Schools and coding clubs need a small tracked robot tank, sold as a kit, that pupils screw together, program, drive and take apart again each term. The school owns the robots and pays for repairs, so a worn or broken piece must be replaceable alone, with hand tools, without glue or soldering. It is a cheap product.

Lessons are written for a Nano-format controller (two rows of 15 pins, 2.54 mm pitch, rows 15.24 mm apart). Pupils also drive the robot from a phone over Bluetooth serial and from a 38 kHz infrared handset. Schools already charge loose 18650 lithium cells (18.4 mm across, 65 mm long), and these must come out without dismantling the robot. One switch must stop all motion, even with a USB cable plugged in. The robot has to measure distance ahead and to both sides, and notice objects near its front corners. It should look friendly. It runs indoors, on dry floors, carpet and wooden ramps.

| Need | Target or limit |
|---|---|
| Yearly volume | 3,000 kits |
| Storage space | 210 x 210 mm, 180 mm high |
| Mass, ready to run | 1.0 kg at most |
| Extra load carried | 0.5 kg |
| Speed on the level, 7.4 V | 0.4 m/s at least |
| Ramp, with the extra load | 15 degrees, without tipping |
| Passes over | a pencil, 8 mm |
| Running time | 2 h at 7 W average |
| Distance measured | 50 mm to 2 m, over 180 degrees |
| Hand pressing on the middle of the load platform | 100 N |
| Push from the front, on the part that measures distance | 20 N |

---

**What the floor and the pupils ask of it**

With its load the robot weighs about 0.95 + 0.5 = 1.45 kg, or 14.2 N. A 15 degree ramp takes 14.2 x sin 15 = 3.68 N, plus the tracks' own drag. A hand pressing with 100 N is the hardest load: with the robot's weight it puts about (100 + 9) / 4 = 27 N on each of four wheels. Those wheels hang outside the chassis, so bending matters more than weight.

**Two motors that don't fit on one axis**

I choose a bought 33 mm gearmotor, 18.7:1. With its end boss it is 43.5 mm long. Two back to back need 87 mm, and there are only 78 mm between the chassis walls. A wider chassis would push the tracks out. So the motors lie diagonally, left front and right rear, and each track has an idler at its other end. The right running gear is then the left one turned end for end, with the same pieces on both sides.

The wheels have 20 teeth at 7.9 mm pitch, which gives a pitch radius of 25.25 mm. At 7.4 V the motor idles at 350 x 7.4 / 12 = 216 rpm. At 0.06 N m, a fifth of its estimated stall torque, it does about 173 rpm, or 173 x 158 / 60 = 456 mm/s. Sixteen teeth would drop that to 0.36 m/s, below the target.

**Torque at the tracks**

Two motors at 0.06 N m pull 0.12 / 0.02525 = 4.75 N, which leaves 1.1 N for drag on the ramp. The motor driver limits each motor to 1 A, about 0.25 N m, so 19.8 N is there for short efforts. Turning on the spot, with the tracks' middles 132 mm apart and friction of 0.6, needs 0.6 x 14.2 x 102 / 4 / 132 = 1.6 N a track, or 0.04 N m. Carpet may grip harder, and is to be tested; the 0.25 N m is six times that. I size the drive's pieces for 0.3 N m, which is 12 N of track pull.

**A track that is mended link by link**

A one-piece rubber belt has fewer pieces, but one tear scraps it. I use 46 pinned links a side. At 276,000 links a year, injection moulding is the clear choice. Acetal slides well on the 1.2 mm stainless pins. Only a short knurl under each pin's head grips, so a pin can be pushed out and used again. The idler bolt sits in a slot with 5 mm of travel, to take up wear.

**Wheels with a waist**

Each sprocket has two toothed rings, with 28 mm between them and a narrow waist. In one piece, that waist would lock into a plain two-part mould. So the sprocket is two ABS mouldings pressed together, and five keys line up the rings. The idler, also in two halves, is acetal, since it turns directly on a brass sleeve.

The motor shaft is only 12 mm long and the sprocket's hub lies further out. A turned aluminium coupler bridges this. A screw locks it to the shaft's flat, and two flats on its nose drive the sprocket. The axial screw's washer nips the plastic by 0.05 mm and then lands on the coupler, so the preload runs through metal.

**A chassis that is also the axle mount**

A flat acrylic chassis would need separate brackets for motors and idlers. One sheet of 2 mm 5052 aluminium, laser cut, with four tabs bent down, does both jobs. At an idler tab, 27 N acts 26 mm out: 702 N mm over 22 mm³ is 32 MPa, far under the alloy's yield of about 190 MPa. The tabs end 11 mm above the floor. The screws under the chassis that hold its pillars have low button heads; at the front left one, a 2.4 mm pan head would touch the gearbox below it.

**Cells that leave by the back**

Two cells in series give 7.4 V. Hung under the chassis, they could be reached only with the robot on its head. The bought box therefore sits on top of the chassis, and its lid slides off to the rear. The deck stands on 50 mm pillars, leaving 29 mm above the open box for an 18.4 mm cell. With 35 mm pillars the gap would be 14 mm, and the cells would be trapped.

The deck is 3 mm acrylic, 160 x 85 mm. Laser cutting needs no tool, and the hole pattern is easily changed. A hand's 100 N comes down through the load plate's pillars. The deck's front pillars take 54 N of it, 24 mm ahead of the plate's, and the moment is 54 x 24 = 1,300 N mm; over the slotted section's 107 mm³ this is 12 MPa. Acrylic breaks at about 70 MPa, but slot ends raise the stress.

The load plate is of the same acrylic, 85 x 92 mm, with its middle over that of the tracks and two slots for a 20 mm strap. It stands on the deck on four 60 mm pillars; with 55 mm ones it would clear the head's ears by only 0.2 mm. They are aluminium, since brass ones would weigh 24 g more. 100 N at the plate's middle makes 100 x 26.2 x 40.8 / 67 = 1,600 N mm, or 14 MPa over 117 mm³.

**One sensor that looks three ways**

Three fixed ultrasonic sensors would cover the front and sides, at three times the sensors and leads. One on a micro servo with metal gears sweeps 180 degrees. The 20 g head needs about 0.001 N m to reach full speed in 0.05 s; the servo stalls at 0.18 N m. Two acrylic plates make the head, and the front one has cat's ears. Two infrared sensors on the deck's front corners are aimed by hand.

**Power, leads and the stop**

A printed circuit board, 15 mm above the deck, has sockets for the controller and radio, so no module is soldered by pupils. It holds the infrared receiver, motor driver, 5 V converter and resettable fuses. The motor leads rise through a chassis slot and the deck's cable slot to keyed sockets. The ribbon to the head has slack for panning. The board's three-pin headers aren't keyed, but 5 V is on their middle pin, so a plug turned there can't reverse the supply. The plugs on the corner sensors and the ultrasonic module aren't keyed either, and a turned one can do harm there, so pupils must check them. That risk stays open until they are keyed or protected against reversal. The box's slide switch cuts every drive, and a diode keeps USB power off the motors.

**Building and mending**

Battery box and pillars go on first, then motors, couplers, sprockets and idlers. Each track arrives as an open strip, is wrapped round its wheels and closed with one pin. The deck is fitted out on the bench and screwed on; board, head and leads follow, then the load plate, and the cells go in last. Four screws free the load plate again when the board or the head needs mending. Sprocket and idler screws face outward, so either wheel comes off with its track opened and the deck in place.

**Check against the brief**

- Storage space: met, at 182 x 178 x 168 mm. A corner sensor aimed straight ahead adds up to 3 mm.
- Mass: to be weighed. The estimate is 950 g, only 50 g under the limit; the load plate, with its pillars and screws, is 45 g of that.
- Extra load: to be tested. The deck bears 0.5 kg easily, but the load must be strapped over the middle of the tracks, and there the circuit board would leave only 15 mm of height. A load on the tail could tip the robot at a start. So the load plate stands over the middle of the tracks, its underside 163 mm up and the highest lead at about 157 mm, and neither a load nor a hand rests on the board's modules and leads. Its 14 MPa are for 100 N, and 0.5 kg is only 4.9 N. It raises the centre of mass until a hard start can tip the robot, so the lessons' motor routine must take half a second to reach full speed, and as long to stop. That is 0.46 / 0.5 = 0.92 m/s², or 0.09 of the robot's weight, where half of it tips the robot; it has to be tested with the load on. A pupil's own program can bypass it, so a lower current limit has to be worked out.
- Speed: met, about 0.46 m/s at rated torque and 7.4 V.
- Ramp: to be tested. With the load at deck height the robot would tip at about 35 degrees (51 mm of base ahead of a centre 71 mm up), but hard acetal grousers may slip on smooth wood: they need a grip of tan 15 = 0.27, or else softer pads. With a load 40 mm high on the load plate, the centre rises to (1.4 x 71 + 0.5 x 83 + 0.05 x 150) / 1.45 = 102 mm, and the robot tips at about 27 degrees. A pull of 51 / 102, or half its weight, tips it too, and a grip of 0.6 lets a hard start reach that. On the ramp a gentle start pulls with 0.26 + 0.09 = 0.35 of the weight, and 0.5 x cos 15 = 0.48 tips it. Downhill a gentle stop pulls just as hard, but the stop switch doesn't slow the robot gently, so that too is to be tested there with the load on. If it tips, the load must sit lower. At rated torque 1.1 N is left for drag.
- Pencil: met, with 11 mm under the tabs.
- Running time: to be tested. 14 Wh at 7.4 V is 1.9 Ah, so the cells must hold more than that.
- Distance: the range is met by the module's rating of 20 mm to 4 m. The servo turns 180 degrees, which is enough only if they are centred. The horn's 20 teeth set the head in steps of 18 degrees, so the sweep may lie up to 9 degrees off centre, and end at 81 on one side. It takes a servo with 180 + 2 x 9 = 198 degrees. At the ends of the sweep a front pillar of the load plate stands about 40 degrees off the nearer eye's axis. That is outside the module's 15 degrees, but stray echoes from it are to be tested. Corner sensing is to be tested, as each sensor is trimmed by hand.
- 100 N on the platform: to be tested. The motor shaft sees 27 x 24 / 5.2 = 125 MPa where its flat begins, which steel bears. Without the load plate, a hand from above would meet the circuit board and its modules first, so the test has to press on that plate. The gearmotor's small bush and the slot ends of the deck and the load plate are the doubts. The bush's load limit must be asked of its maker; slot ends can about triple the stress, to 42 MPa.
- 20 N on the head: to be tested. At 25.4 mm above the servo's case it gives 508 N mm, or 68 MPa at the spline's root. A plastic spline bears only about 65 MPa, so the servo has a brass output shaft, which yields above 120 MPa and costs more. The steel centre screw will share some of the load. The servo's case and the plastic horn have to be tested at 20 N, and the servo is the piece to keep in stock.
- Controller, phone, handset and cells: met by two 15-pin sockets 15.24 mm apart, the Bluetooth serial module, the 38 kHz receiver and the box for 18.4 x 65 mm cells.
- Stop switch: met on the level, with USB plugged in too. On the ramp the loaded robot's weight turns each motor with 3.68 x 0.02525 / 2 = 0.046 N m, and there are no brakes. Whether the gears hold that must be measured; if they don't, a brake is needed.
- Repair without glue or solder: met in part. A wheel's pressed halves are changed as a pair, not alone as the brief asks: either the buyer agrees to that, which is still to be asked, or the halves must part by hand. A fault on the board itself means a new board. A plain screw in the coupler would need a drop of thread locker, so it is bought with a nylon locking patch, and replaced once it turns easily. Each wheel is sold as a spare with its halves ready pressed. They stay pressed, since the idler's bolt clamps only its sleeve, and 0.6 mm of end play would let loose halves part.
- Cost: not costed. Moulds and bought pieces have to be priced before release.

The corner sensors stand about 20 mm ahead of the deck and will meet walls first, so they need a bumper, which has still to be drawn. Nothing is sealed, so the robot stays indoors.

Please hold the kit back until the load plate and the head are proven and the tests and other points still open above are settled.

design.py (build123d, millimetres) builds the pieces and their assembly, and ends with product, the parts list, where each made piece names the folder of its shop programs. Its other words: bodies: what moves as one, the first standing still; joins: how the copies of a body hold; joints: a tree, each at 0 in the pose drawn; loops: pins that close a linkage; rolls: how it runs on the floor; cables: drawn only; order: each copy with the way it comes from, and how far; show: about six seconds of the product at work; along: threaded on before the wire is fixed; carries: the load of its use; yearly: how many are made in a year; spec: the ratings, loads, sizes and flows of such a product; drives: what moves each axis; tools: tool points with their payload. Part 1 of 2:

FILE: design.py
"""Tracked . It faces -y; +x is its left side."""
import math
from functools import cache

from build123d import *


# ---- Track. Across it, sizes count from its inner edge; along it, from a link's own pin.
TRACK_X, TRACK_W = 43, 46
PITCH, LINKS = 7.9, 46
PIN_D, PIN_HEAD_D, PIN_HEAD_H, PIN_L, PIN_POINT_D, PIN_POINT_L = 1.2, 1.8, 0.5, 40.5, 0.7, 0.8
PIN_KNURL_D, PIN_KNURL_L = 1.4, 1.5  # only this straight knurl under the head grips (DIN 82 RAA 0.4): its crests bite into the last finger
PIN_BORE_D, PIN_FREE_D, BORE_MOUTH = 1.25, 1.4, 0.2  # the shank slips through the fingers, and turns in the next link's knuckles
FREE_BORE_SET = (PIN_FREE_D - PIN_D) / 2  # the pin bears on the bore's far side, so a taut track has its true pitch
KNUCKLE_R, KNUCKLE_PLAY = 1.6, 0.1
FINGERS = [(3.5, 9.3), (15.5, 20.5), (25, 31.3), (36.3, 41)]
SHOE_W, SHOE_L = 41.5, 6.1
SHOE_LEAD, BAR_LEAD = 0.8, (0.3, 0.6)  # chamfers under the edges that the teeth pass
WINDOW = (10.2, 14.8)  # the inner ring's teeth enter here
BAR_FROM, BAR_TO, LUG_FROM = 1.8, 3.6, 1.1
GROUSER_H, GROUSER_TOP, GROUSER_END_H = 4.4, 1.5, 1.2
GROUSER_NOTCHES, NOTCH_W, NOTCH_DEPTH = (11.5, 22.5, 33.5), 2.4, 0.5
RIB_W, RIB_H, RIB_FLARE, RIB_SLANT = 0.8, 2.1, 0.4, 1.6
HORNS, HORN_H, HORN_ROOT, HORN_TIP = (18.8, 37.7), 3.5, (1.8, 4), (1, 1.6)

# ---- Wheels. Along their axis, sizes count from the track's inner edge too.
TEETH, SPOKES = 20, 10
PITCH_R = PITCH / 2 / math.sin(math.pi / TEETH)
AXLE_Z, FRONT_Y, REAR_Y = GROUSER_H + PITCH_R, -54, 48.4  # set in the idlers' slots, so that a track has under 1 mm of slack
TOOTH_PHASE = -4  # degrees
ROOT_R, TIP_R, TOOTH_W, TOOTH_TIP_W = 23.3, 27.4, 2.2, 1.1
TAPER_R, TOOTH_TAPER = 24.3, 1.2  # from here out the teeth grow thinner, and steer a link that comes in askew
RING_R, RING_T, INNER_RING, OUTER_RING = 18.7, 2.5, 11.3, 42
RING_GROOVE_R, RING_GROOVE_W, RING_GROOVE_DEPTH = 21.2, 1, 0.4
RING_MARK_R, RING_MARK_D = 22.8, 1
WHEEL_WALL, DRAFT, ROOT_FILLET = 1.8, 1, 0.7
WAIST, WAIST_R, FLOOR_T = 27, 12.5, 2.5  # where the sprocket's halves meet
HUB_R, HUB_FACE, WELL_R, SPOKE_W, SPOKE_ROOT = 11, 40, 5.8, 1.8, 32
REGISTER_L, REGISTER_WALL, REGISTER_PRESS, KEYS, KEY_W = 4, 1.4, 0.08, 5, 1.1  # the bell's spigot in the wheel's hub; a key at every fourth tooth
COUPLER_D, COUPLER_FROM, COUPLER_SEAT, NOSE_END = 12, -1, 13, 26.7
PILOT_D, HUB_NIP = 6, 0.05  # the washer nips the hub by this much (11 MPa), then lands on the coupler's pilot
COUPLER_END = WAIST + FLOOR_T - HUB_NIP
NOSE_D, NOSE_FLATS, NOSE_PLAY, NOSE_DRAFT, NOSE_THREAD, NOSE_DRILL = 8, 6.4, 0.1, 0.3, 11, 13.5
SHAFT_BORE_DEPTH, LOCK_SCREW_AT = 10.5, 4.5
IDLER_R, IDLER_FACE, IDLER_RIM_T, IDLER_DISH = ROOT_R, 44.3, 2.5, 40.5
IDLER_WELL_R, IDLER_LAND_R, IDLER_MARKS, IDLER_MARK_R, IDLER_MARK_D = 4.8, 8.5, 6, 6.7, 1.2
DRUM_FROM, DRUM_TO, GUIDE_FROM = 9.5, 17.5, 39.2  # these run beside the links' horns
IDLER_FROM, IDLER_JOINT, IDLER_TO, IDLER_HUB_R = 3, 26, 35, 6
SPIGOT_D, SPIGOT_L, SPIGOT_PRESS, JOURNAL_L, IDLER_PLAY = 9.4, 5, 0.2, 6, 0.2
SPIGOT_TAPER = 0.05
SLEEVE_D, SLEEVE_BORE, COLLAR_D, END_PLAY = 7, 4.2, 10, 0.3

# ---- Gearmotor, 33GB-520
MOTOR_D, GEARBOX_L, CAN_D, CAN_L, CAP_L = 33, 17.5, 32.4, 21.5, 2.5
SHAFT_OFFSET, SHAFT_D, SHAFT_FLAT, SHAFT_L, BUSH_D, BUSH_L = 5, 4, 3.5, 12, 7, 2
MOTOR_HOLES, MOTOR_TAGS = 24, 22
TAG_W, TAG_T, TAG_L, TAG_LIFT = 2.8, 0.5, 5, 1.6  # flat tabs 2.8 x 0.5, DIN 46244
TERMINAL_W, TERMINAL_T, TERMINAL_L = 4.4, 3, 10  # thin enough to pass the chassis' slots
CONTACT_GRIP = 0.04  # how far a pin or tab spreads its spring contact

# ---- Chassis
CHASSIS_Z, CHASSIS_W, CHASSIS_L, CHASSIS_T, BEND_R = 50, 82, 138, 2, 2
TAB_L, TAB_DEPTH, TAB_R = 42.5, 39, 10
TENSION_TRAVEL, BUSH_PLAY = 5, 0.4
M2_HOLE, M3_HOLE, M4_HOLE = 2.2, 3.4, 4.5
SLOT_X, CHASSIS_SLOT = 30, (30.5, 59.5)
GUARD_D, GUARD_BORE, GUARD_L, GUARD_YS = 3.6, 2.7, 3.5, (-38, -33.5)  # sleeves on the motors' leads, squeezed into the slot
SPARE_X, SPARE_Y, SPARE_D, SIDE_HOLE_Y = 22, (-59.5, -54.5, -40, -27, 61), 2.5, -10

# ---- Pillars, deck and board
PILLAR_FLATS, LOWER_PILLAR, UPPER_PILLAR = 4.7, 50, 15
PILLAR_THREAD = 7
PILLAR_Y = (-53, 56.5)
ACRYLIC_T = 3
DECK_Z = CHASSIS_Z + LOWER_PILLAR + ACRYLIC_T
DECK_W, DECK_FRONT, DECK_REAR, DECK_R = 85, -81, 79, 3
DECK_SLOTS, DECK_SPARE = [(PILLAR_Y[0], -24), (-7.5, 5.5), (45, PILLAR_Y[1])], (26, 73)
CABLE_SLOT_Y, CABLE_SLOT = -15, (20, 8)
TRACK_MID = (FRONT_Y + REAR_Y) / 2
LOAD_PILLAR, LOAD_PILLAR_X, LOAD_PILLAR_Y = 60, 37, (-29, 38)  # beside the board, clear of the radio and of the sonar's beam
LOAD_Z, LOAD_L, STRAP_SLOT = DECK_Z + LOAD_PILLAR, 92, 22
BOARD_W, BOARD_L, BOARD_T, BOARD_R, BOARD_Y, BOARD_HOLES, BOARD_HOLE_D = 58, 100, 1.6, 2, 20, (50, 92), 3.2
BOARD_Z = DECK_Z + UPPER_PILLAR + BOARD_T
PIN_PITCH, XH_PITCH, SOCKET_H, HEADER_H, HEADER_PIN, CRIMP_L = 2.54, 2.5, 8.5, 2.5, 0.64, 14
NANO_Y, NANO_ROWS, NANO_PINS = 44, 15.24, 15  # Arduino Nano pin-out
NANO_RESISTORS = [*[(x, -16.5) for x in (-4, -2, 0, 2, 4)], *[(x, y) for x in (-5, 5) for y in (-11, -5, 3.5, 8.5, 13)]]
RADIO_AT, JACK_AT, JACK_AXIS_H = (-23.5, 25.5), (27, -8), 6.5
PLUG_L = 35
JACK_TAGS = [(-13.7, 0, 90), (-7.7, 0, 90), (-10.7, 4.7, 0)]  # slots for a DC-005 jack, from its mouth
FRONT_ROW_Y, XH_TOP, WIRE_D = -24, 9.8, 1.3
LEFT_SENSOR_X, SONAR_SOCKET_X, RIGHT_SENSOR_X, SERVO_HEADER_X = 15, 3.5, -8, -16.8
MOTOR_SOCKETS = [(-7, -13), (-17, -13)]
SPARE_ROWS, SPARE_ROW_Y, SPARE_PINS = (19.8, 23.4), 35.3, 8  # 5 V and ground
BUS_SOCKET_AT, RECEIVER_AT = (21.8, 54), (-19, 45)

# ---- Servo and head. The head's sizes count from the pan axis and from the foot plate's top.
PAN_Y, PAN = -60.7, 5
SERVO_L, SERVO_W, SERVO_BELOW, SERVO_ABOVE, SERVO_TOP = 22.5, 12, 15.9, 6.8, 10.8
SERVO_EARS, SERVO_EAR_T, SERVO_HOLES, SERVO_SHAFT_SET, SERVO_PLAY = 32.3, 2.5, 27.8, 5.3, 0.4
SERVO_SEAMS, SERVO_LEAD_Z = (-1.5, -11.5), -12.4
LEAD_NOTCH = (4.4, 1.6)  # the servo's lead passes the deck here, under the front ear
SPLINE_D, SPLINE_TEETH, SPLINE_TOP, HORN_TOP, HORN_SCREWS = 4.8, 20, 14, 15, 22
HORN_T = 1.8
FOOT_Z = DECK_Z + HORN_TOP + ACRYLIC_T
FOOT_W, FOOT_FRONT, FOOT_REAR = 44, -8.5, 7
FACE_BACK, FACE_W, FACE_H, FACE_R = -3.8, 48, 32.5, 1.5
EAR_H, EAR_ROOT, BROW_W, BROW_H = 38, 15, 21, 34
CHIN_W, CHIN_H, CHIN_PLAY = 12, 4.4, 0.4
EYES, EYE_Z, CAN_EYE_D, EYE_PLAY = 26, 18.2, 16, 0.4  # HC-SR04
SONAR_HOLES, SONAR_HOLE_D = (41, 16.5), 1.8
MOUTH, MOUTH_Z, PIN_WINDOW, PIN_WINDOW_Z = (11.4, 4.6), 11, (11, 3), 26.3
T_SLOTS, T_SLOT_L, T_NUT, T_NUT_Z = 28.6, 7.5, (4.2, 1.8), 2

# ---- Corner sensors (FC-51), each aimed by hand, and the battery box
SENSOR_X, SENSOR_Y, SENSOR_AIM, SENSOR_LIFT = 33, -74.5, (41, -32), 1
SENSOR_PIN_Y, SENSOR_PIN_Z = 6.8, 5.6
BOX_AT, BOX_W, BOX_L, BOX_H, BOX_WALL, BOX_FLOOR, LID_T = (4, 4), 43, 90, 21, 1.5, 2, 2
BOX_SCREWS, CELL_D, CELL_L, CELL_X, CELL_Y = 36, 18.4, 65, 10, 6
CONTACT_W, CONTACT_T, CONTACT_H = 10, 0.4, 5
INSERT_D, INSERT_L, BOSS_D, BOSS_H = 4.6, 4.2, 7, 6  # the box's screws come from below, into blind brass inserts
RAIL_FRONT, RAIL_WEB, RAIL_LIP, RAIL_DEPTH, RAIL_PLAY = -41, 1.2, 0.7, 2.7, 0.1  # the lid slides off to the rear
CATCH_W, CATCH_L, CATCH_H, CATCH_SLIT = 10, 18, 0.5, 0.8  # a tongue with a ramped barb: 0.6 % strain, 10 N to slide it off
SWITCH_AT, SWITCH_TRAVEL, LEAD_EXIT = (-8, 12), 3, (16, 16)

LOW = (Align.CENTER, Align.CENTER, Align.MIN)
HIGH = (Align.CENTER, Align.CENTER, Align.MAX)
SLOPE = math.tan(math.radians(DRAFT))


def grid(pitch, count):
    return [(k - (count - 1) / 2) * pitch for k in range(count)]


def span(x0, x1, y0, y1):
    """A rectangle between two x and two y."""
    return Pos((x0 + x1) / 2, (y0 + y1) / 2) * Rectangle(x1 - x0, y1 - y0, mode=Mode.PRIVATE)


def half_section(points):
    """A closed (radius, height) outline, to be revolved about Z. A third figure rounds that corner."""
    with BuildSketch(Plane.XZ) as section:
        with BuildLine():
            Polyline(*[p[:2] for p in points], close=True)
        make_face()
        for r, z, radius in (p for p in points if len(p) > 2):
            fillet(section.vertices().sort_by_distance((r, z, 0))[0], radius)
    return section.sketch


# ======================================================================== Track
def knuckles():
    """The short knuckles lie between the fingers of the link before."""
    ends = [0.1] + [b for _, b in FINGERS[:-1]]
    return [(end + KNUCKLE_PLAY, a - KNUCKLE_PLAY) for end, (a, _) in zip(ends, FINGERS)]


def bore_mouths():
    """Where the pins enter the knuckles' and the fingers' bores: (x, y, diameter)."""
    return [(knuckles()[-1][1], FREE_BORE_SET, PIN_FREE_D), (FINGERS[-1][1], PITCH, PIN_BORE_D)]


@cache
def make_track_link():
    lean = (BAR_TO - BAR_FROM - GROUSER_TOP) / 2
    with BuildPart() as link:
        # Shoe, with its fingers and the tooth window
        with BuildSketch(Plane.XY.offset(-KNUCKLE_R)):
            add(span(0, SHOE_W, BAR_FROM, SHOE_L))
            add(span(*WINDOW, BAR_TO, PITCH), mode=Mode.SUBTRACT)
            add(span(SHOE_W, TRACK_W, LUG_FROM, BAR_TO))
            for a, b in FINGERS:
                add(span(a, b, BAR_TO, PITCH))
        extrude(amount=KNUCKLE_R)
        # Grouser, falling away at both ends
        with BuildSketch(Plane.YZ):
            Polygon((BAR_FROM, 0), (BAR_TO, 0), (BAR_TO - lean, GROUSER_H), (BAR_FROM + lean, GROUSER_H), align=None)
        extrude(amount=TRACK_W)
        with BuildSketch(Plane.XZ):
            with BuildLine():
                Polyline((TRACK_W, GROUSER_END_H), (TRACK_W, GROUSER_H), (SHOE_W - 1, GROUSER_H))
                RadiusArc((SHOE_W - 1, GROUSER_H), (TRACK_W, GROUSER_END_H), 8)
            make_face()
            Polygon((0, GROUSER_END_H), (FINGERS[0][0], GROUSER_H), (0, GROUSER_H), align=None)
            with Locations([(x, GROUSER_H - NOTCH_DEPTH / 2) for x in GROUSER_NOTCHES]):
                Trapezoid(NOTCH_W, NOTCH_DEPTH, 60, rotation=180)
        extrude(amount=-PITCH, mode=Mode.SUBTRACT)
        # Hinge barrels
        for a, b in FINGERS:
            with BuildSketch(Plane.YZ.offset(a)):
                with Locations((PITCH, 0)):
                    Circle(KNUCKLE_R)
            extrude(amount=b - a)
        for a, b in knuckles():
            with BuildSketch(Plane.YZ.offset(a)):
                Circle(KNUCKLE_R)
                add(span(0, BAR_FROM + lean, -KNUCKLE_R, KNUCKLE_R))
            extrude(amount=b - a)
        # A slanted rib round each finger, and one along the inner edge
        with BuildSketch():
            for a, b in FINGERS:
                foot, top = BAR_TO - lean, PITCH + RIB_W / 2
                Polygon((a - RIB_FLARE, foot), (b + RIB_FLARE, foot), (b - RIB_FLARE, top), (a - RIB_FLARE + RIB_SLANT, top), align=None)
                Polygon((a - RIB_FLARE + RIB_W, foot), (b + RIB_FLARE - RIB_W, foot), (b - RIB_FLARE - RIB_W + 0.1, top - RIB_W),
                        (a - RIB_FLARE + RIB_SLANT + RIB_W - 0.2, top - RIB_W), align=None, mode=Mode.SUBTRACT)
        extrude(amount=RIB_H)
        with BuildSketch():
            add(span(0, RIB_W, BAR_TO - lean, SHOE_L))
        extrude(amount=GROUSER_END_H)
        # Lead-ins for the teeth: on the faces that they drive, beside the window and at the outer edge
        for a, b in (WINDOW, (SHOE_W, TRACK_W)):
            with BuildSketch(Plane.YZ.offset(a)):
                Polygon((BAR_TO, BAR_LEAD[1] - KNUCKLE_R), (BAR_TO - BAR_LEAD[0], -KNUCKLE_R), (BAR_TO, -KNUCKLE_R), align=None)
            extrude(amount=b - a, mode=Mode.SUBTRACT)
        with BuildSketch(Plane.XZ.offset(-BAR_TO)):
            for x, into in ((WINDOW[0], -1), (WINDOW[1], 1), (SHOE_W, -1)):
                with BuildLine():
                    Polyline((x, SHOE_LEAD - KNUCKLE_R), (x, -KNUCKLE_R), (x + into * SHOE_LEAD, -KNUCKLE_R), close=True)
                make_face()
        extrude(amount=SHOE_L - BAR_TO, dir=(0, 1, 0), mode=Mode.SUBTRACT)
        # Guide horns
        for x in HORNS:
            for depth, size in ((KNUCKLE_R, HORN_ROOT), (KNUCKLE_R + HORN_H, HORN_TIP)):
                with BuildSketch(Plane.XY.offset(-depth)):
                    with Locations((x, PITCH / 2)):
                        Rectangle(*size)
            loft()
        # Pin bores
        with BuildSketch(Plane.YZ):
            with Locations((FREE_BORE_SET, 0)):
                Circle(PIN_FREE_D / 2)
            with Locations((PITCH, 0)):
                Circle(PIN_BORE_D / 2)
        extrude(amount=TRACK_W, mode=Mode.SUBTRACT)
        for x, y, d in bore_mouths():
            with Locations(Plane.YZ.offset(x) * Pos(y, 0)):
                Cone(d / 2, d / 2 + BORE_MOUTH, BORE_MOUTH, align=HIGH, mode=Mode.SUBTRACT)
    return link.part


def pin_outline():
    r, knurl, head = PIN_D / 2, PIN_KNURL_D / 2, PIN_HEAD_D / 2
    return [(0, -PIN_L), (PIN_POINT_D / 2, -PIN_L), (r, PIN_POINT_L - PIN_L), (r, -PIN_KNURL_L - BORE_MOUTH), (knurl, -PIN_KNURL_L), (knurl, 0), (head, 0), (head, PIN_HEAD_H), (0, PIN_HEAD_H)]


@cache
def make_track_pin():
    with BuildPart() as pin:
        revolve(half_section(pin_outline()), Axis.Z)
        fillet(pin.edges().group_by(Axis.Z)[-1], 0.2)
    return pin.part


def track_pins(first, sag):
    """The left track's pins (y, z), and one more. The first lies so many degrees up the sprocket's front. The upper run leaves each wheel sag radians past its top, and hangs in an arc."""
    half = (REAR_Y - FRONT_Y) / 2
    hang = half / math.sin(sag) - PITCH_R
    wrap = PITCH_R * (math.pi + sag)

    def on_path(s):
        s %= 2 * (wrap + hang * sag + half)
        if s < wrap:
            return FRONT_Y - PITCH_R * math.sin(s / PITCH_R), AXLE_Z - PITCH_R * math.cos(s / PITCH_R)
        if (s := s - wrap) < 2 * hang * sag:
            return FRONT_Y + half + hang * math.sin(s / hang - sag), AXLE_Z + half / math.tan(sag) - hang * math.cos(s / hang - sag)
        if (s := s - 2 * hang * sag) < wrap:
            return REAR_Y + PITCH_R * math.sin(s / PITCH_R - sag), AXLE_Z + PITCH_R * math.cos(s / PITCH_R - sag)
        return REAR_Y - (s - wrap), AXLE_Z - PITCH_R

    s = PITCH_R * math.radians(first)
    pins = [on_path(s)]
    for _ in range(LINKS):
        s += PITCH
        for _ in range(3):
            s += PITCH - math.dist(pins[-1], on_path(s))
        pins.append(on_path(s))
    return pins


TOOTH = 360 / TEETH
WINDOW_LEAD = TOOTH / 2 + math.degrees(math.atan((BAR_TO - KNUCKLE_R) / 2 / PITCH_R))  # from a link's pin to the tooth in its window
FIRST_PIN = (-90 - TOOTH_PHASE - WINDOW_LEAD) % TOOTH


@cache
def track_pose(turn=0):
    """Each link of the left track as (y, z, heading), once its sprocket has turned so many degrees forward. The upper run sags just so far that the loop closes."""
    passed, first = divmod(FIRST_PIN - turn, TOOTH)
    low, high = 0.02, 0.45
    for _ in range(20):
        pins = track_pins(first, sag := (low + high) / 2)
        low, high = (sag, high) if pins[-1][0] < pins[0][0] else (low, sag)
    links = [(*a, math.degrees(math.atan2(b[1] - a[1], b[0] - a[0]))) for a, b in zip(pins, pins[1:])]
    return [links[(k + int(passed)) % LINKS] for k in range(LINKS)]


# ======================================================================== Wheels
def toothed_ring():
    with BuildSketch() as ring:
        Circle(ROOT_R)
        with BuildSketch(mode=Mode.PRIVATE) as tooth:
            with BuildLine():
                Polyline((PITCH_R, TOOTH_W / 2), (ROOT_R - 1, TOOTH_W / 2), (ROOT_R - 1, -TOOTH_W / 2), (PITCH_R, -TOOTH_W / 2), (TIP_R - 0.4, -TOOTH_TIP_W / 2))
                ThreePointArc((TIP_R - 0.4, -TOOTH_TIP_W / 2), (TIP_R, 0), (TIP_R - 0.4, TOOTH_TIP_W / 2))
                Line((TIP_R - 0.4, TOOTH_TIP_W / 2), (PITCH_R, TOOTH_W / 2))
            make_face()
        with PolarLocations(0, TEETH):
            add(tooth.sketch)
        Circle(RING_R, mode=Mode.SUBTRACT)
    return ring.sketch


def tooth_taper(face, depth):
    """What comes off one side of the teeth, to be revolved. depth counts from that face toward +z."""
    reach = TIP_R + 1
    return half_section([(TAPER_R, face), (reach, face), (reach, face + depth * (reach - TAPER_R) / (TIP_R - TAPER_R))])


def nose_section(play=0):
    with BuildSketch() as nose:
        Circle((NOSE_D + play) / 2)
        Rectangle(NOSE_FLATS + play, COUPLER_D, mode=Mode.INTERSECT)
    return nose.sketch


HUB_UNDER, HUB_LEAN = HUB_FACE - WHEEL_WALL, SLOPE * (HUB_FACE - WAIST)
POCKET_IN, POCKET_OUT = WELL_R + 1.5, HUB_R - 1.7  # the ring pocket behind the hub's face, at its root


@cache
def hub_key():
    """A rib across the hub's pocket. The same shape slots the bell's spigot, so the two rings' teeth line up without play."""
    flare = 0.75 * SLOPE * (HUB_UNDER - WAIST)
    with BuildPart() as key:
        with BuildSketch(Plane.YZ.offset(POCKET_IN - 0.5)):
            Polygon((-KEY_W / 2, WAIST), (KEY_W / 2, WAIST), (KEY_W / 2 + flare, HUB_UNDER), (-KEY_W / 2 - flare, HUB_UNDER), align=None)
        extrude(amount=POCKET_OUT - POCKET_IN + 1.2)
    return key.part


@cache
def make_sprocket_bell():
    """The inner half: a toothed ring on a bell, with a boss that the coupler's flats drive, and a slotted spigot that carries the outer half."""
    back, floor, boss, key = INNER_RING + RING_T, WAIST - WHEEL_WALL, COUPLER_D / 2 - 0.3, hub_key()
    spigot, top, lean = POCKET_OUT + HUB_LEAN + REGISTER_PRESS / 2, WAIST + REGISTER_L, HUB_LEAN * REGISTER_L / (HUB_UNDER - WAIST)
    with BuildPart() as bell:
        extrude(Pos(Z=INNER_RING) * toothed_ring(), RING_T, dir=(0, 0, 1))
        for face, depth in ((INNER_RING, TOOTH_TAPER / 2), (back, -TOOTH_TAPER / 2)):
            revolve(tooth_taper(face, depth), Axis.Z, mode=Mode.SUBTRACT)
        revolve(half_section([(0, COUPLER_SEAT), (boss, COUPLER_SEAT), (boss + SLOPE * (floor - COUPLER_SEAT), floor, ROOT_FILLET),
                              (WAIST_R - WHEEL_WALL + 0.6, floor, ROOT_FILLET), (RING_R - 1.2, back), (RING_R, INNER_RING), (RING_R + 2, INNER_RING), (RING_R + 2, back),
                              (RING_R + 0.8, back, ROOT_FILLET), (WAIST_R, WAIST), (0, WAIST)]), Axis.Z)
        loft([Pos(Z=COUPLER_SEAT) * nose_section(NOSE_PLAY + NOSE_DRAFT), Pos(Z=WAIST) * nose_section(NOSE_PLAY)], mode=Mode.SUBTRACT)
        revolve(half_section([(spigot - REGISTER_WALL, WAIST), (spigot, WAIST), (spigot - lean, top - 0.4), (spigot - lean - 0.4, top), (spigot - REGISTER_WALL + lean, top)]), Axis.Z)
        with PolarLocations(0, KEYS):
            add(key, mode=Mode.SUBTRACT)
    return bell.part


def spoke_edge():
    """Three points of the spokes' outer edge, from the hub to the ring."""
    return [(HUB_R - 1, SPOKE_ROOT - 1), (HUB_R + 3, HUB_FACE - 0.6), (RING_R + 0.3, OUTER_RING + RING_T - 0.2)]


@cache
def make_sprocket_wheel():
    """The outer half: a toothed ring on flared spokes, and a keyed hub with a well for the screw."""
    face, floor, key = OUTER_RING + RING_T, WAIST + FLOOR_T, hub_key()
    with BuildPart() as wheel:
        with BuildSketch(Plane.XZ):
            with BuildLine():
                edge = spoke_edge()
                ThreePointArc(*edge)
                Polyline(edge[-1], (RING_R + 1.5, edge[-1][1]), (RING_R + 1.5, OUTER_RING))
                RadiusArc((RING_R + 1.5, OUTER_RING), (WAIST_R, WAIST), -28)
                Polyline((WAIST_R, WAIST), (edge[0][0], WAIST), edge[0])
            make_face()
        revolve(axis=Axis.Z)
        with BuildPart(mode=Mode.PRIVATE) as blade:
            with BuildSketch(Plane.YZ.offset(WELL_R)):
                with Locations((0, (WAIST + face) / 2)):
                    Trapezoid(SPOKE_W, face - WAIST, 90 - DRAFT * 0.75, rotation=180)
            extrude(amount=ROOT_R - WELL_R)
        with PolarLocations(0, SPOKES):
            add(blade.part, mode=Mode.INTERSECT)
        extrude(Pos(Z=OUTER_RING) * toothed_ring(), RING_T, dir=(0, 0, 1))
        revolve(tooth_taper(OUTER_RING, TOOTH_TAPER), Axis.Z, mode=Mode.SUBTRACT)
        revolve(half_section([(0, WAIST), (POCKET_IN - HUB_LEAN, WAIST), (POCKET_IN, HUB_UNDER, ROOT_FILLET), (POCKET_OUT, HUB_UNDER, ROOT_FILLET),
                              (POCKET_OUT + HUB_LEAN, WAIST), (HUB_R, WAIST), (HUB_R + 0.1, SPOKE_ROOT), (HUB_R - 0.1, HUB_FACE, 0.5), (WELL_R, HUB_FACE),
                              (WELL_R - HUB_LEAN, floor, ROOT_FILLET), (0, floor)]), Axis.Z)
        with PolarLocations(0, KEYS):
            add(key)
        # A groove and a ring of bolt marks on the face
        with BuildSketch(Plane.XY.offset(face)):
            Circle(RING_GROOVE_R + RING_GROOVE_W / 2)
            Circle(RING_GROOVE_R - RING_GROOVE_W / 2, mode=Mode.SUBTRACT)
            with PolarLocations(RING_MARK_R, TEETH):
                Circle(RING_MARK_D / 2)
        extrude(amount=-RING_GROOVE_DEPTH, mode=Mode.SUBTRACT)
        Hole((PILOT_D + NOSE_PLAY) / 2)
    return wheel.part


@cache
def make_coupler():
    """Its nose has the draft of the bell's bore. The sprocket's screw tightens on its pilot, so the plastic doesn't carry the preload."""
    r, nose, pilot, edge = COUPLER_D / 2, NOSE_D / 2, PILOT_D / 2, 0.3
    bore_end, drill_end = COUPLER_FROM + SHAFT_BORE_DEPTH, COUPLER_END - NOSE_DRILL
    with BuildPart() as coupler:
        revolve(half_section([(0, bore_end + 1.2), (SHAFT_D / 2, bore_end), (SHAFT_D / 2, COUPLER_FROM + edge), (SHAFT_D / 2 + edge, COUPLER_FROM), (r - edge, COUPLER_FROM),
                              (r, COUPLER_FROM + edge), (r, COUPLER_SEAT), (nose + NOSE_DRAFT / 2, COUPLER_SEAT), (nose, NOSE_END - edge), (nose - edge, NOSE_END),
                              (pilot, NOSE_END), (pilot, COUPLER_END - edge), (pilot - edge, COUPLER_END), (2, COUPLER_END),
                              (2, COUPLER_END - NOSE_THREAD), (1.65, COUPLER_END - NOSE_THREAD), (1.65, drill_end), (0, drill_end - 1)]), Axis.Z)
        # Two flats drive the sprocket
        with BuildSketch(Plane.XY.offset(COUPLER_SEAT)):
            Circle(r)
            Rectangle(NOSE_FLATS, COUPLER_D, mode=Mode.SUBTRACT)
        extrude(amount=COUPLER_END, mode=Mode.SUBTRACT)
        # M3 for the screw that bears on the shaft's flat
        with BuildSketch(Plane.YZ):
            with Locations((0, LOCK_SCREW_AT)):
                Circle(1.5)
        extrude(amount=r, mode=Mode.SUBTRACT)
    return coupler.part


@cache
def make_idler_drum():
    """The idler's inner half."""
    bore, web, rim = (SLEEVE_D + IDLER_PLAY) / 2, DRUM_FROM + 1, IDLER_R - WHEEL_WALL
    socket, seat = (SPIGOT_D - SPIGOT_PRESS) / 2, IDLER_JOINT - SPIGOT_L - 0.2
    with BuildPart() as drum:
        revolve(half_section([(bore, IDLER_FROM + 0.4), (bore + 0.4, IDLER_FROM), (IDLER_HUB_R - 0.2, IDLER_FROM), (IDLER_HUB_R, web, ROOT_FILLET), (rim, web, ROOT_FILLET),
                              (rim, DRUM_FROM), (IDLER_R, DRUM_FROM), (IDLER_R - 0.1, DRUM_TO), (rim + 0.1, DRUM_TO), (rim - 0.1, web + WHEEL_WALL, ROOT_FILLET),
                              (IDLER_HUB_R + 0.2, web + WHEEL_WALL, ROOT_FILLET), (IDLER_HUB_R, IDLER_JOINT), (socket + 0.3, IDLER_JOINT), (socket, IDLER_JOINT - 0.3), (socket - SPIGOT_TAPER, seat, 0.25),
                              (bore + 0.5, seat), (bore + 0.3, IDLER_FROM + JOURNAL_L + 0.5), (bore + 0.06, IDLER_FROM + JOURNAL_L)]), Axis.Z)
    return drum.part


@cache
def make_idler_dish():
    """The idler's outer half. Its spigot is pressed into the drum, and the sleeve's collar and washer keep both halves captive."""
    bore, spigot, start = (SLEEVE_D + IDLER_PLAY) / 2, SPIGOT_D / 2, IDLER_JOINT - SPIGOT_L
    rim, back, well = IDLER_R - WHEEL_WALL, IDLER_FACE - IDLER_RIM_T, IDLER_WELL_R + WHEEL_WALL
    with BuildPart() as dish:
        revolve(half_section([(bore + 0.14, start), (spigot - 0.4, start), (spigot - SPIGOT_TAPER, start + 0.3), (spigot, IDLER_JOINT), (IDLER_HUB_R - 0.3, IDLER_JOINT),
                              (IDLER_HUB_R - 0.15, IDLER_TO - WHEEL_WALL), (well - 0.1, IDLER_TO - 1), (well, IDLER_DISH - WHEEL_WALL, ROOT_FILLET),
                              (IDLER_LAND_R, IDLER_DISH - WHEEL_WALL), (rim - 1.5, back - 0.5, ROOT_FILLET), (rim - 1.4, GUIDE_FROM), (rim - 0.2, GUIDE_FROM),
                              (rim - 0.1, back, ROOT_FILLET), (IDLER_R, back), (IDLER_R, IDLER_FACE, 0.5), (rim, IDLER_FACE), (rim - 0.2, IDLER_FACE - 1, 0.5),
                              (IDLER_LAND_R, IDLER_DISH), (IDLER_WELL_R + 0.1, IDLER_DISH), (IDLER_WELL_R, IDLER_TO, 0.25), (bore, IDLER_TO), (bore + 0.06, IDLER_TO - JOURNAL_L)]), Axis.Z)
        with BuildSketch(Plane.XY.offset(IDLER_DISH)):
            with PolarLocations(IDLER_MARK_R, IDLER_MARKS):
                Circle(IDLER_MARK_D / 2)
        extrude(amount=-0.6, mode=Mode.SUBTRACT)
    return dish.part


SLEEVE_FROM, SLEEVE_SEAT, SLEEVE_TO = CHASSIS_W / 2 - TRACK_X, IDLER_FROM - END_PLAY, IDLER_TO + END_PLAY


@cache
def make_idler_sleeve():
    """The bolt clamps it to the tab, and the idler turns on it."""
    r, bore, edge = SLEEVE_D / 2, SLEEVE_BORE / 2, 0.3
    with BuildPart() as sleeve:
        revolve(half_section([(bore + edge, SLEEVE_FROM), (COLLAR_D / 2 - edge, SLEEVE_FROM), (COLLAR_D / 2, SLEEVE_FROM + edge), (COLLAR_D / 2, SLEEVE_SEAT), (r, SLEEVE_SEAT),
                              (r, SLEEVE_TO - edge), (r - edge, SLEEVE_TO), (bore + edge, SLEEVE_TO), (bore, SLEEVE_TO - edge), (bore, SLEEVE_FROM + edge)]), Axis.Z)
    return sleeve.part


# ======================================================================== Plates
def chassis_holes():
    """Slots and holes in the chassis' top."""
    with BuildSketch() as holes:
        with GridLocations(2 * SLOT_X, sum(CHASSIS_SLOT), 2, 2):
            SlotCenterToCenter(CHASSIS_SLOT[1] - CHASSIS_SLOT[0], M3_HOLE, rotation=90)
        with Locations([(side * SPARE_X, y) for side in (1, -1) for y in SPARE_Y]):
            Circle(SPARE_D / 2)
        with Locations((SLOT_X, SIDE_HOLE_Y), (-SLOT_X, SIDE_HOLE_Y), *BOX_SCREW_PLACES):
            Circle(M3_HOLE / 2)
    return holes.sketch


def chassis_tabs(side):
    """The two tabs of one side, as (y, z): one for the motor, one slotted for the idler's bolt."""
    motor, idler = (FRONT_Y, REAR_Y)[::side]
    with BuildSketch() as tabs:
        with Locations([(end * (CHASSIS_L - TAB_L) / 2, CHASSIS_Z - TAB_DEPTH) for end in (1, -1)]):
            Rectangle(TAB_L, TAB_DEPTH - BEND_R - CHASSIS_T, align=(Align.CENTER, Align.MIN))
        fillet(tabs.vertices().group_by(Axis.Y)[0], TAB_R)
        with Locations((idler, AXLE_Z)):
            SlotCenterToCenter(TENSION_TRAVEL, M4_HOLE, mode=Mode.SUBTRACT)
        with Locations((motor, AXLE_Z)):
            Circle((BUSH_D + BUSH_PLAY) / 2, mode=Mode.SUBTRACT)
        with Locations([(motor + side * SHAFT_OFFSET, AXLE_Z + up * MOTOR_HOLES / 2) for up in (1, -1)]):
            Circle(M3_HOLE / 2, mode=Mode.SUBTRACT)
    return tabs.sketch


FLAT_X, BEND_Z = CHASSIS_W / 2 - CHASSIS_T - BEND_R, CHASSIS_Z - CHASSIS_T - BEND_R
BOX_SCREW_PLACES = [(BOX_AT[0], BOX_AT[1] + end * BOX_SCREWS / 2) for end in (-1, 1)]


@cache
def make_chassis():
    with BuildPart() as chassis:
        with BuildSketch(Plane.XY.offset(CHASSIS_Z)):
            Rectangle(2 * FLAT_X, CHASSIS_L)
            add(chassis_holes(), mode=Mode.SUBTRACT)
        extrude(amount=-CHASSIS_T)
        for side in (1, -1):
            for y in (CHASSIS_L / 2, TAB_L - CHASSIS_L / 2):
                with BuildSketch(Plane.XZ.offset(-y)):
                    with Locations((side * FLAT_X, BEND_Z)):
                        Circle(BEND_R + CHASSIS_T)
                        Circle(BEND_R, mode=Mode.SUBTRACT)
                        Rectangle(TAB_R, TAB_R, align=(Align.MIN if side > 0 else Align.MAX, Align.MIN), mode=Mode.INTERSECT)
                extrude(amount=TAB_L)
            extrude(Plane.YZ.offset(side * CHASSIS_W / 2) * chassis_tabs(side), CHASSIS_T, dir=(-side, 0, 0))
    return chassis.part


SERVO_Y = PAN_Y + SERVO_SHAFT_SET
SERVO_SCREW_PLACES = [(0, SERVO_Y + end * SERVO_HOLES / 2) for end in (-1, 1)]
LOWER_PILLAR_PLACES = [(side * SLOT_X, y) for y in PILLAR_Y for side in (1, -1)]
UPPER_PILLAR_PLACES = [(side * BOARD_HOLES[0] / 2, BOARD_Y + end * BOARD_HOLES[1] / 2) for end in (-1, 1) for side in (1, -1)]
LOAD_PILLAR_PLACES = [(side * LOAD_PILLAR_X, y) for y in LOAD_PILLAR_Y for side in (1, -1)]


@cache
def make_deck():
    with BuildPart() as deck:
        with BuildSketch():
            with Locations((0, (DECK_FRONT + DECK_REAR) / 2)):
                RectangleRounded(DECK_W, DECK_REAR - DECK_FRONT, DECK_R)
            for a, b in DECK_SLOTS:
                with Locations((SLOT_X, (a + b) / 2), (-SLOT_X, (a + b) / 2)):
                    SlotCenterToCenter(b - a, M3_HOLE, rotation=90, mode=Mode.SUBTRACT)
            with Locations(*UPPER_PILLAR_PLACES, *LOAD_PILLAR_PLACES, *[(side * x, y) for x, y in (DECK_SPARE, (SENSOR_X, SENSOR_Y)) for side in (1, -1)]):
                Circle(M3_HOLE / 2, mode=Mode.SUBTRACT)
            with Locations((0, CABLE_SLOT_Y)):
                SlotOverall(*CABLE_SLOT, mode=Mode.SUBTRACT)
            # Seat for a micro servo
            with Locations((0, SERVO_Y)):
                RectangleRounded(SERVO_W + SERVO_PLAY, SERVO_L + SERVO_PLAY, 0.5, mode=Mode.SUBTRACT)
            with Locations((0, SERVO_Y - (SERVO_L + SERVO_PLAY) / 2)):
                RectangleRounded(LEAD_NOTCH[0], 2 * LEAD_NOTCH[1], 0.5, mode=Mode.SUBTRACT)
            with Locations(SERVO_SCREW_PLACES):
                Circle(M2_HOLE / 2, mode=Mode.SUBTRACT)
        extrude(amount=ACRYLIC_T)
    return deck.part


@cache
def make_load_plate():
    """It keeps loads and hands off the circuit board. A strap passes through its two slots."""
    with BuildPart() as plate:
        with BuildSketch():
            with Locations((0, TRACK_MID)):
                RectangleRounded(DECK_W, LOAD_L, DECK_R)
            with Locations((LOAD_PILLAR_X, TRACK_MID), (-LOAD_PILLAR_X, TRACK_MID)):
                SlotCenterToCenter(STRAP_SLOT, M3_HOLE, rotation=90, mode=Mode.SUBTRACT)
            with Locations(*LOAD_PILLAR_PLACES):
                Circle(M3_HOLE / 2, mode=Mode.SUBTRACT)
        extrude(amount=ACRYLIC_T)
    return plate.part


@cache
def make_face_plate():
    half = [(CHIN_W / 2, -CHIN_H), (CHIN_W / 2, 0), (FACE_W / 2, 0), (FACE_W / 2, EAR_H), (EAR_ROOT, FACE_H), (BROW_W / 2, FACE_H), (BROW_W / 2, BROW_H)]
    with BuildPart() as plate:
        with BuildSketch() as face:
            Polygon(*half, *[(-x, y) for x, y in half[::-1]], align=None)
            fillet([v for v in face.vertices() if abs(v.X) > EAR_ROOT - 1], FACE_R)
            with Locations((0, EYE_Z)):
                with GridLocations(EYES, 0, 2, 1):
                    Circle((CAN_EYE_D + EYE_PLAY) / 2, mode=Mode.SUBTRACT)
                with GridLocations(*SONAR_HOLES, 2, 2):
                    Circle(M2_HOLE / 2, mode=Mode.SUBTRACT)
            # Windows for the module's crystal and its header's solder joints
            for z, size in ((MOUTH_Z, MOUTH), (PIN_WINDOW_Z, PIN_WINDOW)):
                with Locations((0, z)):
                    SlotOverall(*size, mode=Mode.SUBTRACT)
            # T-slots for two M2 screws and their nuts
            with GridLocations(T_SLOTS, 0, 2, 1):
                Rectangle(M2_HOLE, 2 * T_SLOT_L, mode=Mode.SUBTRACT)
                with Locations((0, T_NUT_Z + T_NUT[1] / 2)):
                    Rectangle(*T_NUT, mode=Mode.SUBTRACT)
        extrude(amount=ACRYLIC_T)
    return plate.part


FACE_MID = FACE_BACK - ACRYLIC_T / 2


@cache
def make_foot_plate():
    with BuildPart() as plate:
        with BuildSketch() as foot:
            add(span(-FOOT_W / 2, FOOT_W / 2, FOOT_FRONT, FOOT_REAR))
            fillet(foot.vertices(), FACE_R)
            add(span(-(CHIN_W + CHIN_PLAY) / 2, (CHIN_W + CHIN_PLAY) / 2, FOOT_FRONT, FACE_BACK + CHIN_PLAY / 4), mode=Mode.SUBTRACT)
            # The servo's centre screw clamps the plate on the horn's hub, so the horn's arms carry only torque
            Circle(M2_HOLE / 2, mode=Mode.SUBTRACT)
            with Locations([(side * x / 2, y) for x, y in ((T_SLOTS, FACE_MID), (HORN_SCREWS, 0)) for side in (1, -1)]):
                Circle(M2_HOLE / 2, mode=Mode.SUBTRACT)
        extrude(amount=ACRYLIC_T)
    return plate.part


@cache
def make_expansion_board():
    with BuildPart() as board:
        with BuildSketch():
            RectangleRounded(BOARD_W, BOARD_L, BOARD_R)
            with GridLocations(*BOARD_HOLES, 2, 2):
                Circle(BOARD_HOLE_D / 2, mode=Mode.SUBTRACT)
            for x, y, turn in JACK_TAGS:
                with Locations((JACK_AT[0] + x, JACK_AT[1] - BOARD_Y + y)):
                    SlotOverall(3, 1, rotation=turn, mode=Mode.SUBTRACT)
        extrude(amount=BOARD_T)
    return board.part


# ======================================================================== Bought: gearmotor (shaft along +z, face at z = 0)
@cache
def make_gearbox():
    with BuildPart() as box:
        with Locations((SHAFT_OFFSET, 0)):
            Cylinder(MOTOR_D / 2, GEARBOX_L, align=HIGH)
        chamfer(box.edges().filter_by(GeomType.CIRCLE), 0.5)
        Cylinder(BUSH_D / 2, BUSH_L, align=LOW)
        with Locations((0, 0, BUSH_L)):
            Hole(SHAFT_D / 2 + 0.02, BUSH_L + 6)
        with Locations([(SHAFT_OFFSET, up * MOTOR_HOLES / 2) for up in (1, -1)]):
            Hole(1.5, 5)
        # Notches in the rim, where the cup is staked to its face
        with Locations((SHAFT_OFFSET, 0)):
            with PolarLocations(MOTOR_D / 2, 3, 120):
                Box(1.6, 3, 4, align=HIGH, mode=Mode.SUBTRACT)
    return box.part


@cache
def make_motor_can():
    with BuildPart() as can:
        with Locations((SHAFT_OFFSET, 0, -GEARBOX_L)):
            Cylinder(CAN_D / 2, CAN_L, align=HIGH)
        fillet(can.edges().group_by(Axis.Z)[-1], 1.2)
        # Two dimples stop the magnets
        with Locations([Pos(SHAFT_OFFSET, up * CAN_D / 2, -GEARBOX_L - 3) * Rot(X=90) for up in (1, -1)]):
            Cylinder(1, 1.2, mode=Mode.SUBTRACT)
    return can.part


CAP_FACE = -GEARBOX_L - CAN_L - CAP_L


@cache
def make_motor_cap():
    """The brush cap, with its bearing boss and two tabs that are bent up along its face."""
    under, over = CAP_FACE - TAG_LIFT + TAG_T / 2, CAP_FACE - TAG_LIFT - TAG_T / 2
    with BuildPart() as cap:
        with Locations((SHAFT_OFFSET, 0, -GEARBOX_L - CAN_L)):
            Cylinder(CAN_D / 2, CAP_L, align=HIGH)
            Cylinder(5, CAP_L + 2, align=HIGH)
            with PolarLocations(CAN_D / 2, 4, 45):
                Box(2, 4, CAP_L, align=HIGH, mode=Mode.SUBTRACT)
        for x in grid(MOTOR_TAGS, 2):
            with BuildSketch(Plane.YZ.offset(SHAFT_OFFSET + x)):
                Polygon((-1, CAP_FACE), (-1 - TAG_T, CAP_FACE), (-1 - TAG_T, over), (TAG_L, over), (TAG_L, under), (-1, under), align=None)
            extrude(amount=TAG_W / 2, both=True)
    return cap.part


@cache
def make_motor_terminal():
    """An insulated receptacle for a 2.8 mm tab, its mouth on z = 0."""
    with BuildPart() as terminal:
        with BuildSketch():
            RectangleRounded(TERMINAL_W, TERMINAL_T, 0.8)
        extrude(amount=TAG_L + 1.5)
        Cylinder(TERMINAL_T / 2 - 0.2, TERMINAL_L, align=LOW)
        Box(TAG_W, TAG_T - CONTACT_GRIP, TAG_L + 0.5, align=LOW, mode=Mode.SUBTRACT)
    return terminal.part


@cache
def make_motor_shaft():
    with BuildPart() as shaft:
        with Locations((0, 0, -6)):
            Cylinder(SHAFT_D / 2 - 0.01, SHAFT_L + 6, align=LOW)
        chamfer(shaft.edges().group_by(Axis.Z)[-1], 0.3)
        with Locations((SHAFT_FLAT, 0, BUSH_L + 1)):
            Box(SHAFT_D, SHAFT_D, SHAFT_L, align=LOW, mode=Mode.SUBTRACT)
    return shaft.part


# ======================================================================== Bought: servo (on its shaft, ears on z = 0)
def spline():
    with BuildSketch() as teeth:
        Polygon(*[Vector(SPLINE_D / 2 - 0.25 * (k % 2), 0).rotate(Axis.Z, 180 * k / SPLINE_TEETH) for k in range(2 * SPLINE_TEETH)], align=None)
    return teeth.sketch


@cache
def make_servo_case():
    with BuildPart() as case:
        with BuildSketch(Plane.XY.offset(-SERVO_BELOW)):
            with Locations((0, SERVO_SHAFT_SET)):
                RectangleRounded(SERVO_W, SERVO_L, 0.8)
        extrude(amount=SERVO_BELOW + SERVO_ABOVE)
        # Seams of the gear cover and of the bottom cap, and the wells of the cap's four screws
        for z in SERVO_SEAMS:
            with BuildSketch(Plane.XY.offset(z)):
                with Locations((0, SERVO_SHAFT_SET)):
                    Rectangle(SERVO_W + 1, SERVO_L + 1)
                    RectangleRounded(SERVO_W - 0.4, SERVO_L - 0.4, 0.6, mode=Mode.SUBTRACT)
            extrude(amount=0.3, mode=Mode.SUBTRACT)
        with Locations((0, SERVO_SHAFT_SET, -SERVO_BELOW)):
            with GridLocations(SERVO_W - 3.6, SERVO_L - 3.6, 2, 2):
                Cylinder(1.1, 1.5, align=LOW, mode=Mode.SUBTRACT)
        with BuildSketch():
            with Locations((0, SERVO_SHAFT_SET)):
                RectangleRounded(SERVO_W, SERVO_EARS, 0.8)
                with GridLocations(0, SERVO_HOLES, 1, 2):
                    Circle(M2_HOLE / 2, mode=Mode.SUBTRACT)
                with GridLocations(0, SERVO_EARS, 1, 2):
                    Rectangle(1.1, 4, mode=Mode.SUBTRACT)
        extrude(amount=SERVO_EAR_T)
        with BuildSketch(Plane.XY.offset(SERVO_ABOVE)):
            Circle(5.8)
            with Locations((0, 6)):
                Circle(2.8)
        extrude(amount=SERVO_TOP - SERVO_ABOVE)
        with Locations((0, 0, SERVO_TOP)):
            Hole(SPLINE_D / 2 + 0.05, 5)
    return case.part


@cache
def make_servo_output():
    with BuildPart() as output:
        with Locations((0, 0, SERVO_TOP - 5)):
            Cylinder(SPLINE_D / 2, 5.2, align=LOW)
        extrude(Pos(Z=SERVO_TOP) * spline(), SPLINE_TOP - SERVO_TOP, dir=(0, 0, 1))
        with Locations((0, 0, SPLINE_TOP)):
            Hole(1, 6)
    return output.part


@cache
def make_servo_horn():
    with BuildPart() as horn:
        with BuildSketch(Plane.XY.offset(HORN_TOP)):
            Polygon((-14, -2), (0, -3.3), (14, -2), (14, 2), (0, 3.3), (-14, 2), align=None)
            with GridLocations(28, 0, 2, 1):
                Circle(2)
            with GridLocations(HORN_SCREWS, 0, 2, 1):
                Circle(0.85, mode=Mode.SUBTRACT)
            for x in (6.5, 14):
                with GridLocations(2 * x, 0, 2, 1):
                    Circle(0.5, mode=Mode.SUBTRACT)
        extrude(amount=-HORN_T)
        with Locations((0, 0, SERVO_TOP + 0.4)):
            Cylinder(3.45, HORN_TOP - SERVO_TOP - 0.4, align=LOW)
        extrude(spline(), SPLINE_TOP, dir=(0, 0, 1), mode=Mode.SUBTRACT)
        Hole(M2_HOLE / 2)
    return horn.part


# ======================================================================== Bought: modules, each on its board's underside
def row_of_pins(count, pitch=PIN_PITCH, size=HEADER_PIN):
    with BuildSketch() as pins:
        with GridLocations(pitch, 0, count, 1):
            Rectangle(size, size)
    return pins.sketch


@cache
def make_sonar_board():
    """Its cans point to +z; three chips lie on its back."""
    with BuildPart() as board:
        with BuildSketch():
            Rectangle(45, 20)
            with GridLocations(*SONAR_HOLES, 2, 2):
                Circle(SONAR_HOLE_D / 2, mode=Mode.SUBTRACT)
        extrude(amount=BOARD_T)
        with GridLocations(13, 0, 3, 1):
            Box(3.9, 8.6, 1.5, align=HIGH)
    return board.part


@cache
def make_sonar_can():
    with BuildPart() as can:
        Cylinder(CAN_EYE_D / 2, 12, align=LOW)
        fillet(can.edges().group_by(Axis.Z)[-1], 0.6)
        with Locations((0, 0, 12)):
            Hole(6.4, 1.5)
    return can.part


@cache
def make_sonar_screen():
    """The wire screen, with the horn of the element behind it."""
    with BuildPart() as screen:
        revolve(half_section([(0, 0), (6.4, 0), (6.4, 0.8), (3.5, 0.8), (0.8, 0.2), (0, 0.5)]), Axis.Z)
        # The mesh
        with BuildSketch(Plane.XY.offset(0.8)):
            with GridLocations(1.2, 1.2, 10, 10):
                Rectangle(0.9, 0.9)
            Circle(6, mode=Mode.INTERSECT)
        extrude(amount=-0.15, mode=Mode.SUBTRACT)
    return screen.part


@cache
def make_sonar_crystal():
    with BuildPart() as crystal:
        with BuildSketch():
            SlotOverall(10.4, 3.8)
        extrude(amount=3.4)
        fillet(crystal.edges().group_by(Axis.Z)[-1], 0.5)
    return crystal.part


@cache
def make_pin_header(count):
    with BuildPart() as header:
        Box(count * PIN_PITCH, PIN_PITCH, HEADER_H, align=LOW)
        extrude(row_of_pins(count), HEADER_H + 6, dir=(0, 0, 1))
    return header.part


@cache
def make_crimp_housing(count):
    with BuildPart() as housing:
        Box(count * PIN_PITCH, PIN_PITCH, CRIMP_L, align=LOW)
        extrude(row_of_pins(count, size=HEADER_PIN - CONTACT_GRIP), 7, dir=(0, 0, 1), mode=Mode.SUBTRACT)
        # A latch window for each way, and a seam between them
        with Locations((0, -PIN_PITCH / 2, 6)):
            with GridLocations(PIN_PITCH, 0, count, 1):
                Box(1.4, 0.8, 3, mode=Mode.SUBTRACT)
        with GridLocations(PIN_PITCH, PIN_PITCH, count - 1, 2):
            Box(0.25, 0.6, CRIMP_L, align=LOW, mode=Mode.SUBTRACT)
    return housing.part


@cache
def make_sensor_board():
    """It stands on its screw hole and looks to -y."""
    with BuildPart() as board:
        with BuildSketch():
            add(span(-7, 7, -23.5, 8.5))
            Circle(1.6, mode=Mode.SUBTRACT)
        extrude(amount=BOARD_T)
    return board.part


@cache
def make_sensor_trimmer():
    with BuildPart() as trimmer:
        Box(6.8, 7, 4.8, align=LOW)
        with Locations((0, 0, 4.8)):
            Hole(1.6, 0.4)
            Box(2.6, 0.6, 2, mode=Mode.SUBTRACT)
            Box(0.6, 2.6, 2, mode=Mode.SUBTRACT)
        with Locations((3.4, 0)):
            with GridLocations(0, 2.3, 1, 3):
                Box(0.8, 0.7, 3.6, align=LOW, mode=Mode.SUBTRACT)
    return trimmer.part


@cache
def make_sensor_chip():
    """The LM393 comparator."""
    with BuildPart() as chip:
        Box(4.9, 3.9, 1.6, align=LOW)
        with GridLocations(1.27, 0, 4, 1):
            Box(0.4, 6, 0.8, align=LOW)
    return chip.part


@cache
def make_sensor_diode():
    """A 5 mm diode that looks to -y, its legs bent down to the board."""
    with BuildPart() as diode:
        with BuildSketch(Plane.XZ):
            with Locations((0, 3)):
                Circle(2.5)
        extrude(amount=8.6)
        fillet(diode.edges().group_by(Axis.Y)[0], 2.4)
        with BuildSketch(Plane.XZ):
            with Locations((0, 3)):
                Circle(2.9)
        extrude(amount=1)
        for x in (-1.5, 1):
            with BuildSketch(Plane.YZ.offset(x)):
                Polygon((0, 2.75), (1.5, 2.75), (1.5, 0), (2, 0), (2, 3.25), (0, 3.25), align=None)
            extrude(amount=0.5)
    return diode.part

@cache
def make_sensor_header():
    """Three pins, bent to +y."""
    up, pin = SENSOR_PIN_Z - BOARD_T, HEADER_PIN / 2
    with BuildPart() as header:
        Box(3 * PIN_PITCH, PIN_PITCH, HEADER_H, align=LOW)
        for k in (-1, 0, 1):
            with BuildSketch(Plane.YZ.offset(k * PIN_PITCH)):
                Polygon((-pin, 0), (pin, 0), (pin, up - pin), (7.5, up - pin), (7.5, up + pin), (-pin, up + pin), align=None)
            extrude(amount=pin, both=True)
    return header.part


@cache
def make_nano_board():
    """It stands on the middle of its pin rows; the printed antenna lies at -y."""
    with BuildPart() as board:
        with BuildSketch():
            add(span(-9.3, 9.3, -25.5, 22.5))
        extrude(amount=BOARD_T)
    return board.part


@cache
def make_nano_pins():
    """One row: the strip under the board, and its pins."""
    with BuildPart() as row:
        Box(NANO_PINS * PIN_PITCH, PIN_PITCH, HEADER_H, align=HIGH)
        extrude(row_of_pins(NANO_PINS), HEADER_H + 6, dir=(0, 0, -1))
    return row.part


@cache
def make_solder_joint():
    with BuildPart() as joint:
        Cone(0.9, 0.35, 1.3, align=LOW)
    return joint.part


@cache
def make_chip(length, width, height):
    with BuildPart() as chip:
        Box(length, width, height, align=LOW)
        chamfer(chip.edges().group_by(Axis.Z)[-1], 0.2)
    return chip.part


@cache
def make_usb_socket():
    """USB-C, its mouth to +y."""
    with BuildPart() as socket:
        with BuildSketch(Plane.XZ):
            with Locations((0, 1.6)):
                SlotOverall(8.9, 3.2)
        extrude(amount=7.5)
        with BuildSketch(Plane.XZ):
            with Locations((0, 1.6)):
                SlotOverall(8.3, 2.6)
                Rectangle(6.7, 0.7, mode=Mode.SUBTRACT)
        extrude(amount=6.2, mode=Mode.SUBTRACT)
    return socket.part


@cache
def make_radio_board():
    """It stands on its pins, and reaches out to -x."""
    with BuildPart() as board:
        with BuildSketch():
            add(span(-32, 2, -8, 8))
        extrude(amount=1.2)
    return board.part


@cache
def make_radio_carrier():
    """The radio proper, with a row of half holes down each side."""
    with BuildPart() as carrier:
        with BuildSketch():
            Rectangle(27, 13)
            with Locations((2.5, 0)):
                with GridLocations(1.5, 13, 13, 2):
                    Circle(0.4, mode=Mode.SUBTRACT)
        extrude(amount=0.8)
    return carrier.part


@cache
def make_radio_pins():
    with BuildPart() as row:
        Box(4 * PIN_PITCH, PIN_PITCH, HEADER_H, align=HIGH)
        extrude(row_of_pins(4), HEADER_H + 6, dir=(0, 0, -1))
    return row.part


# ======================================================================== Bought: sockets and plugs, on the board's top
@cache
def make_pin_socket(count):
    with BuildPart() as socket:
        Box(count * PIN_PITCH, PIN_PITCH, SOCKET_H, align=LOW)
        extrude(Pos(Z=SOCKET_H) * row_of_pins(count, size=HEADER_PIN - CONTACT_GRIP), 7, dir=(0, 0, -1), mode=Mode.SUBTRACT)
    return socket.part


@cache
def make_header_strip(count):
    with BuildPart() as strip:
        with GridLocations(PIN_PITCH, 0, count, 1):
            Box(PIN_PITCH - 0.5, PIN_PITCH, HEADER_H, align=LOW)
        Box(count * PIN_PITCH, PIN_PITCH - 0.6, HEADER_H, align=LOW)
        extrude(row_of_pins(count), HEADER_H, dir=(0, 0, 1), mode=Mode.SUBTRACT)
    return strip.part


@cache
def make_header_pin():
    with BuildPart() as pin:
        Box(HEADER_PIN, HEADER_PIN, HEADER_H + 6, align=LOW)
        chamfer(pin.edges().group_by(Axis.Z)[-1], 0.2)
    return pin.part


@cache
def make_receiver():
    """A shielded 38 kHz receiver on three legs; its lens looks to -y."""
    legs = 5.5
    with BuildPart() as receiver:
        with Locations((0, 0, legs)):
            Box(6.4, 3.6, 7.4, align=LOW)
        fillet(receiver.edges().filter_by(Axis.X).group_by(Axis.Z)[-1], 0.8)
        with Locations((0, -1.2, legs + 4.2)):
            Sphere(2.1)
        extrude(row_of_pins(3, size=0.5), legs, dir=(0, 0, 1))
        with GridLocations(PIN_PITCH, 0, 3, 1):
            Cone(0.9, 0.3, 0.8, align=LOW)
    return receiver.part


@cache
def make_xh_socket(count):
    """JST XH, with two slots that key the plug."""
    inside = (count - 1) * XH_PITCH + 3.3
    with BuildPart() as socket:
        Box(inside + 1.6, 5.8, 7, align=LOW)
        with Locations((0, 0, 2)):
            Box(inside, 4.2, 5, align=LOW, mode=Mode.SUBTRACT)
        with Locations([(side * (count - 1) * XH_PITCH / 2, 2.5, 3) for side in (1, -1)]):
            Box(1.2, 1, 4, align=LOW, mode=Mode.SUBTRACT)
        extrude(row_of_pins(count, XH_PITCH), 6.2, dir=(0, 0, 1))
    return socket.part
